Subject: Disposable photometer cell, 4.5 mL size

We supply teaching, water and food laboratories. They read samples in a photometer against a reference cell, then throw the cell away. We need our own open, square, clear cell, about five million a year. Our target is three euro cents each, packed.

It must suit instruments already on the bench. Outside it may be at most 12.5 x 12.5 mm, and it is 45 mm high (the DIN 58963 size). Holder pockets are 12.65 to 13 mm square and 30 mm deep. A leaf spring pushes with 2 N and takes up at most 1.2 mm of play. Beams cross 8.5, 15 or 20 mm above the pocket floor, and are up to 6 mm wide and 4 mm high, at 340 to 800 nm. The light path is 10 mm. Path error may cost no more than 1.25% of a reading at any beam height.

Written methods call for a 4.5 mL cell, so it must hold at least that to the brim. Samples are 2.5 to 3.5 mL: water, buffers, dilute acids and alkalis, with ethanol for a quick rinse, at up to 50 °C. Nobody autoclaves them.

Some users close the cell with our existing soft plug cap. Its plug is 10.5 mm square and 4 mm long, under a flange that rests on the rim. It should go in by thumb and stay put.

People wear wet gloves and may pinch with 10 N. They must see and feel where to hold the cell, and see which way round it goes. It must stand on a bench without rocking.

The maker is a general plastics labware firm with moulding, extrusion, blow moulding, welding, printing and assembly. Toolmakers, machine shops, glassworkers and resin merchants are within reach.

---

**What the light asks for**

Absorbance is proportional to path, so 0.1 mm of error in a 10 mm gap is 1% of the reading. The brief allows 1.25%, or 0.125 mm, at each of three beam heights. The gap between two inner faces is therefore the size that governs everything else. The mechanical loads are small: a 2 N spring, a 10 N pinch, and a column of liquid that presses on the floor with less than 0.5 kPa.

**One piece or several**

I could bond flat windows to a frame, or cut square extruded tube and bond in a floor. The tube is attractive because it needs no taper. But both put a joint next to the sample and add handling. At five million a year, one extra second per cell is nearly 1,400 hours. Three cents will not carry that, so the cell is a single injection moulding with no second operation.

Glass fails on the same cost. Acrylic is clear enough, but it costs more, and ethanol can craze it. Polycarbonate would stand more heat than 50 °C requires, and costs more. I choose clear medical-grade polystyrene. It passes light from about 340 nm, accepts water and a brief ethanol rinse, and softens only near 100 °C.

**The taper against the path**

A deep moulding must taper to leave its core, and here the taper changes the measurement. I set the path to exactly 10 mm at 14.25 mm above the base, midway between the lowest and highest beams. Each is then 5.75 mm away.

- At 0.5° a side, the path is off by 2 x 5.75 x tan 0.5° = 0.10 mm at the outer beams. With ±0.05 mm for moulding that makes 0.15 mm, which fails.
- At 0.1° the path is nearly constant, but the core must travel 11.5 mm to gain 0.02 mm of clearance a side. At 0.25° it travels 4.6 mm.

I take 0.25°. The path is 9.95 mm at the low beam, 10.01 at the middle one and 10.05 at the high one. The outside has the same taper, so each window is plane-parallel and 1.12 mm thick. All four faces in the beam are polished to Ra 0.025.

The outside is 12.5 mm at the rim and 12.11 mm at the base. In a 13 mm pocket the greatest play is 0.89 mm, within the spring's 1.2 mm. A taper of 0.5° would leave 1.29 mm at the base, which is over that limit.

**Finding 4.5 mL**

A 10 x 10 mm bore above a 1 mm floor is 44 mm deep and holds 4.4 mL, which is too little. I cannot widen the gap between the windows, but the other two walls are free. I set them 10.07 mm apart at the floor, opening to 10.45 mm near the rim. They remain 1.02 mm thick, and the brim capacity becomes 4.52 mL.

A narrowed chamber would raise small samples, but it isn't needed. In the full-width chamber 2.5 mL stands about 26 mm above the base, and the highest beam ends at 22 mm.

The upright inside corners have a 0.8 mm radius. That leaves about 8.5 mm of flat window at the lowest beam. The cell can sit 0.41 mm off centre in the largest pocket, so a 6 mm beam needs 6.8 mm.

**A square seat above tapered windows**

The cap wants the same squeeze on all four sides. If the windows ran straight up, they would stand about 10.25 mm apart at the plug and squeeze it by 0.25 mm, while the other pair squeezed it by about 0.06 mm. So the windows ease outwards between 36.5 and 40.5 mm, well above the beams, into a square seat. The seat is 10.45 mm wide at its top and 10.42 mm at its bottom, which gives the plug 0.05 to 0.08 mm of squeeze across. A lead-in over the last 0.5 mm opens the mouth to 10.9 mm. The rim is still at least 0.7 mm wide, enough flat land for a stripper plate to push on, so no ejector marks a window.

**Where the plastic enters**

A gate on a side wall would leave a stub in the holder's way. It would also push the long core sideways, which leaves opposite walls uneven, though not the path, since the one core forms both inner faces. I feed from a hot tip in the middle of the base, so the melt rises evenly round the core and there is no sprue to trim.

The stub must not touch the bench. A 1 mm floor has no room to bury it, so I raise a low dome, 6.5 mm across and 1 mm high, and hollow it beneath. The floor stays about 1 mm thick, with a 1.6 mm gate pip in the hollow. The pip ends 0.8 mm above the standing face, so a 0.3 mm stub stays 0.5 mm clear. The dome's top is 2 mm above the base, and the lowest beam starts at 6.5 mm.

**Fingers and direction**

The two walls without windows are for holding. A frosted texture would drag in the cavity at 0.25° of draft. Upright ribs don't, provided that their grooves run out at the base, the way the cavity draws. Each wall has eleven grooves 0.1 mm deep at 1 mm pitch, leaving ten ribs. They fade out 0.9 mm below the rim. The corners stay plain.

Under a 10 N pinch I treat 10 mm of wall height as a simply supported strip spanning 10.4 mm. The moment is 10 x 10.4 / 4 = 26 N·mm. At the 0.92 mm left under a groove, the section modulus is 10 x 0.92² / 6 = 1.41 mm³, so the stress is 18 MPa. Polystyrene breaks at about 40 MPa.

For direction, one window has an arrow hanging from the rim, 2.5 mm wide. A raised arrow would exceed the 12.5 mm limit, so it is sunk 0.1 mm at the rim and gets shallower towards its point. It is open at the rim, and the steel that forms it draws out upwards with the core side, without a slide.

**Tool and packing**

The tool parts at the rim. I expect about eight cavities, or 625,000 shots a year. There are no bought parts and there is no assembly: the line takes each cell by its ribbed walls and packs it. Cells from one cavity should be packed together, because zeroing on a reference cell cancels the reflection loss best when the two cells match.

**Check against the brief**

- **Outside size:** met only at the drawn size. It is 12.5 mm square at its widest, arrow included, and 45 mm high. That is the limit itself, so the moulding tolerance on width must all lie below it. It doesn't yet: each outer window is allowed ±0.07 mm, which could bring the rim to 12.64 mm. The drawn width or that tolerance must change.
- **Holder:** met. At the mouth of a 30 mm pocket the cell is 12.37 mm wide, against 12.65 mm. The greatest play is 0.89 mm of the 1.2 mm allowed.
- **Path:** 0.05 mm from taper plus 0.05 mm from moulding is 1.0%, inside 1.25%. But ±0.05 mm is about the limit of what moulding holds, so this is to be tested.
- **Beam and wavelengths:** the window size is met, with about 8.5 mm of flat width. Transmission at 340 nm is to be tested.
- **Capacity:** 4.52 mL as drawn. A path at its lower limit takes away about 0.02 mL, and the same error between the grip walls takes as much again. That leaves 4.48 mL, a miss, so the chamber must be drawn larger, with a thinner floor for instance. To be tested on first mouldings.
- **Samples:** met. 2.5 mL covers the highest beam by about 4 mm, and 3.5 mL stays about 5.5 mm below the plug.
- **Liquids and 50 °C:** met for water, buffers, dilute acids and alkalis. Ethanol can craze stressed polystyrene, so a rinse under a hard pinch is to be tested. Acetone and similar solvents will attack the cell.
- **Cap:** the squeeze is even on the four flats as drawn, but 0.05 mm of moulding error could take up most of it, and a plug with sharp corners would bind in the seat's 0.8 mm radii. The buyer must give us the plug's corner radius and tolerance before the seat is fixed. Force and hold are to be tested.
- **Pinch:** 18 MPa by calculation with 10 mm of fingertip on the wall. A fingertip half over the rim loads only 5 mm of wall and comes close to breaking stress, at 37 MPa against about 40. The grooves must end lower, to leave the full 1.02 mm there, and that is to be tested.
- **Grip and direction:** ribs and arrow are provided. Feel through wet gloves is to be tested.
- **Standing:** the gate stub is 0.5 mm clear. Flatness of the base is to be tested. An empty cell standing free topples at about 16°, which is the price of the narrow base.
- **Three cents:** not costed. Resin, machine time, the tool's share and packing have still to be added up. One piece, 2.4 g of common resin, no sprue, no slide and no second operation all serve it.

design.py (build123d, millimetres) builds the pieces and their assembly, and ends with product, the parts list, where each made piece names the folder of its shop programs. Its other words: bodies: what moves as one, the first standing still; order: each copy with the way it comes from, and how far; yearly: how many are made in a year; spec: the ratings, loads, sizes and flows of such a product; tolerances: datums, sizes and fits that matter, by piece.

FILE: design.py
from math import radians, tan

from build123d import *


# Outside: the standard cuvette (DIN 58963), for a sprung holder of 12.65 to 13
WIDTH = 12.5  # at the rim
HEIGHT = 45
# The product's own taper, inside and out, so each window is plane-parallel; 0.5 would put the path 1 % off at the outer beams
DRAFT = 0.25

# Chamber: the polished windows face -y and +y, the grip walls -x and +x
PATH = 10  # standard light path
LOW_BEAM, HIGH_BEAM = 8.5, 20  # standard beam heights, with 15 between them
PATH_Z = (LOW_BEAM + HIGH_BEAM) / 2  # the path is exact here, and within 0.05 at every beam
WINDOW_TOP = 36.5  # above it the windows ease out to the seat
CORNER_R = 0.8

# Square opening: it seats the square LDPE plug cap for macro cuvettes (plug 10.5 x 10.5 x 4), which is sold apart
SEAT = 10.45  # the grip walls run on down from it, which gives 4.5 mL to the brim
SEAT_L = 4
MOUTH = 10.9
MOUTH_R = 1
LEAD_IN = 0.5

# Floor
FLOOR = 1
FLOOR_R = 0.3
DOME_D = 6.5
DOME_RISE = 1
HOLLOW_D = 6  # under the dome; keeps the floor even and takes the gate's stub
PIP_D = 1.6  # gate pip
PIP_Z = 0.8  # its end above the standing face; a hot tip's stub of 0.3 stays 0.5 clear

# Ribs on each grip wall, parted by grooves that run out under the rim
RIBS = 10
RIB_PITCH = 1
GROOVE_R = 0.25
GROOVE_DEPTH = 0.1
GROOVE_TOP = 45
RUN_OUT = 1.5

# Arrow on the window that faces the lamp
ARROW_W = 2.5
ARROW_L = 3.4
ARROW_DEPTH = 0.1  # sunk, so that nothing stands proud of the window
ARROW_DRAFT = 0.5  # it is open to the rim, and its steel draws that way
ARROW_FACE = 0.9  # size of its floor against its outline; the flanks are bevelled


def outside_half(z):
    """Half the outside width at height z."""
    return WIDTH / 2 - (HEIGHT - z) * tan(radians(DRAFT))


def chamber():
    """The room for the sample, from the floor to the mouth."""
    seat_top = Plane.XY.offset(HEIGHT - LEAD_IN)

    # Square seat and its lead-in
    with BuildPart() as seat:
        with BuildSketch(seat_top):
            Rectangle(SEAT, SEAT)
        extrude(amount=-SEAT_L)
        draft(seat.faces().filter_by(Axis.Z, reverse=True), seat_top, -DRAFT)
        fillet(seat.edges().group_by(Axis.Z)[1], CORNER_R)
        with BuildSketch(Plane.XY.offset(HEIGHT)) as mouth:
            RectangleRounded(MOUTH, MOUTH, MOUTH_R)
        loft([seat.faces().sort_by(Axis.Z)[-1], mouth.sketch.face()], ruled=True)

    # Room between the windows, eased out to the seat
    with BuildPart() as room:
        with BuildSketch(Plane.XY.offset(FLOOR)):
            Rectangle(SEAT, PATH)
        extrude(amount=WINDOW_TOP - FLOOR)
        draft(room.faces().filter_by(Axis.X), seat_top, -DRAFT)
        draft(room.faces().filter_by(Axis.Y), Plane.XY.offset(PATH_Z), -DRAFT)
        fillet(room.edges().group_by(Axis.Z)[1], CORNER_R)
        fillet(room.edges().group_by(Axis.Z)[0], FLOOR_R)
        loft([room.faces().sort_by(Axis.Z)[-1], seat.faces().sort_by(Axis.Z)[0]], ruled=True)
        add(seat)
    return room.part


def dome(diameter, z):
    """A low spherical cap that stands at height z."""
    top, edge = (0, z + DOME_RISE), (diameter / 2, z)
    with BuildPart() as cap:
        with BuildSketch(Plane.XZ):
            with BuildLine():
                TangentArc(top, edge, tangent=(1, 0))
                Polyline(edge, (0, z), top)
            make_face()
        revolve(axis=Axis.Z)
    return cap.part


def groove():
    """A thin round bar with a pointed top, from below the base to the height of the rim."""
    with BuildPart() as bar:
        with BuildSketch(Plane.XZ):
            Polygon((0, -FLOOR), (GROOVE_R, -FLOOR), (GROOVE_R, GROOVE_TOP - RUN_OUT), (0, GROOVE_TOP), align=None)
        revolve(axis=Axis.Z)
    return bar.part


def arrow():
    """A shallow triangle that hangs from the rim, from its floor out to the window."""
    with BuildPart() as recess:
        for depth, size, lean in ((ARROW_DEPTH, ARROW_FACE, ARROW_DRAFT), (0, 1, 0)):
            with BuildSketch(Plane((0, depth - WIDTH / 2, HEIGHT), x_dir=(1, 0, 0), z_dir=(0, -1, tan(radians(lean))))):
                Polygon((-size * ARROW_W / 2, 0), (0, -size * ARROW_L), (size * ARROW_W / 2, 0), align=None)
        loft(ruled=True)
    return recess.part


def make_cuvette():
    with BuildPart() as cuvette:
        # Body
        with BuildSketch():
            Rectangle(WIDTH, WIDTH)
        extrude(amount=HEIGHT)
        draft(cuvette.faces().filter_by(Axis.Z, reverse=True), Plane.XY.offset(HEIGHT), -DRAFT)
        add(chamber(), mode=Mode.SUBTRACT)

        # Domed floor, with the gate pip in its hollow
        add(dome(DOME_D, FLOOR))
        add(dome(HOLLOW_D, 0), mode=Mode.SUBTRACT)
        with BuildSketch(Plane.XY.offset(PIP_Z)):
            Circle(PIP_D / 2)
        extrude(amount=FLOOR)

        # Grooves between the ribs; they lean with the wall
        with PolarLocations(outside_half(0) + GROOVE_R - GROOVE_DEPTH, 2):
            with GridLocations(0, RIB_PITCH, 1, RIBS + 1):
                add(groove(), rotation=(0, DRAFT, 0), mode=Mode.SUBTRACT)

        # Arrow
        add(arrow(), mode=Mode.SUBTRACT)
    return cuvette.part


if __name__ == "__main__":
    assembly = Compound(children=[
        Location() * make_cuvette(),  # Cuvette-1
    ])

# Handling; the holder and the tray belong to other ware
GRAMS = 2.4
EMPTY_N, FILLED_N = 0.024, 0.053  # weight, and with 3 mL of water
POCKET = 30
DRAG_N = 1.2  # its spring of 2 N on two faces, at a friction of 0.3
GRIP_Z = 40
PINCH = {"grip": "Cuvette-1", "at": [outside_half(GRIP_Z), 0, GRIP_Z], "source": "worked"}  # on the ribs

product = {
    "name": "Disposable polystyrene cuvette 4.5 mL",
    "yearly": 5000000,
    "pieces": {"Cuvette": {"folder": "cuvette", "material": "PS medical", "finish": "clear"}},
    "bodies": {"cuvette": ["Cuvette-1"]},
    "order": [{"put": ["Cuvette-1"]}],
    # One inner window is the datum, so the other's place is the light path, 10 +/-0.05, and its own only its flatness.
    # All four faces in the beam are polished.
    "tolerances": {"Cuvette": {
        "datums": [[PATH / 2, 0, 0], [0, -PATH / 2, PATH_Z]],
        "features": [{"at": [0, side * half, PATH_Z], "place": place, "ra": 0.025}
                     for half, place in ((PATH / 2, 0.05), (outside_half(PATH_Z), 0.07)) for side in (-1, 1)],
    }},
    "spec": {
        "size": [WIDTH, WIDTH, HEIGHT],
        "grams": GRAMS,
        "mates": [["Cuvette-1", "cuvette"]],
        "wetted": ["Cuvette-1"],
        "meets": ["water", "ethanol"],  # also buffers, dilute acids and alkalis; no autoclave
        "range_c": [10, 50],
        "acts": [
            {"act": "lift", "mate": "cuvette tray", "from": 0, "to": HEIGHT, **PINCH,
             "by": ["its weight"], "curve": [[0, EMPTY_N], [HEIGHT, EMPTY_N]]},
            # The cell stays still while 20 mm of the tip are in it; the curve is its weight as it fills
            {"act": "hold while a pipette fills it", "mate": "tip 1000", "from": 0, "to": 20, **PINCH,
             "by": ["its weight and the sample's"], "curve": [[0, EMPTY_N], [20, FILLED_N]]},
            # The tissue makes the stroke; the curve is the drag that the pinch takes up
            {"act": "wipe the windows", "mate": "lint-free tissue", "from": 0, "to": 30, **PINCH,
             "by": ["drag of the tissue"], "curve": [[0, 0], [1, 1], [3, 0.7], [30, 0.7]]},
            {"act": "push into holder", "mate": "cuvette holder", "from": 0, "to": POCKET, **PINCH,
             "by": ["friction of the holder's spring", "the holder's floor"],
             "curve": [[0, 0], [5, 0], [8, 2], [11, DRAG_N - FILLED_N], [POCKET - 0.2, DRAG_N - FILLED_N], [POCKET, 5]]},
            {"act": "pull from holder", "mate": "cuvette holder", "from": POCKET, "to": 0, **PINCH,
             "by": ["friction of the holder's spring", "its weight and the sample's"],
             "curve": [[POCKET, 1.6], [POCKET - 1, DRAG_N + FILLED_N], [11, DRAG_N + FILLED_N], [5, FILLED_N], [0, FILLED_N]]},
            {"act": "pour out", "mate": "waste beaker", "from": 0, "to": 120, **PINCH,
             "by": ["its weight and the sample's"], "curve": [[0, FILLED_N], [70, FILLED_N], [100, EMPTY_N], [120, EMPTY_N]]},
        ],
    },
}
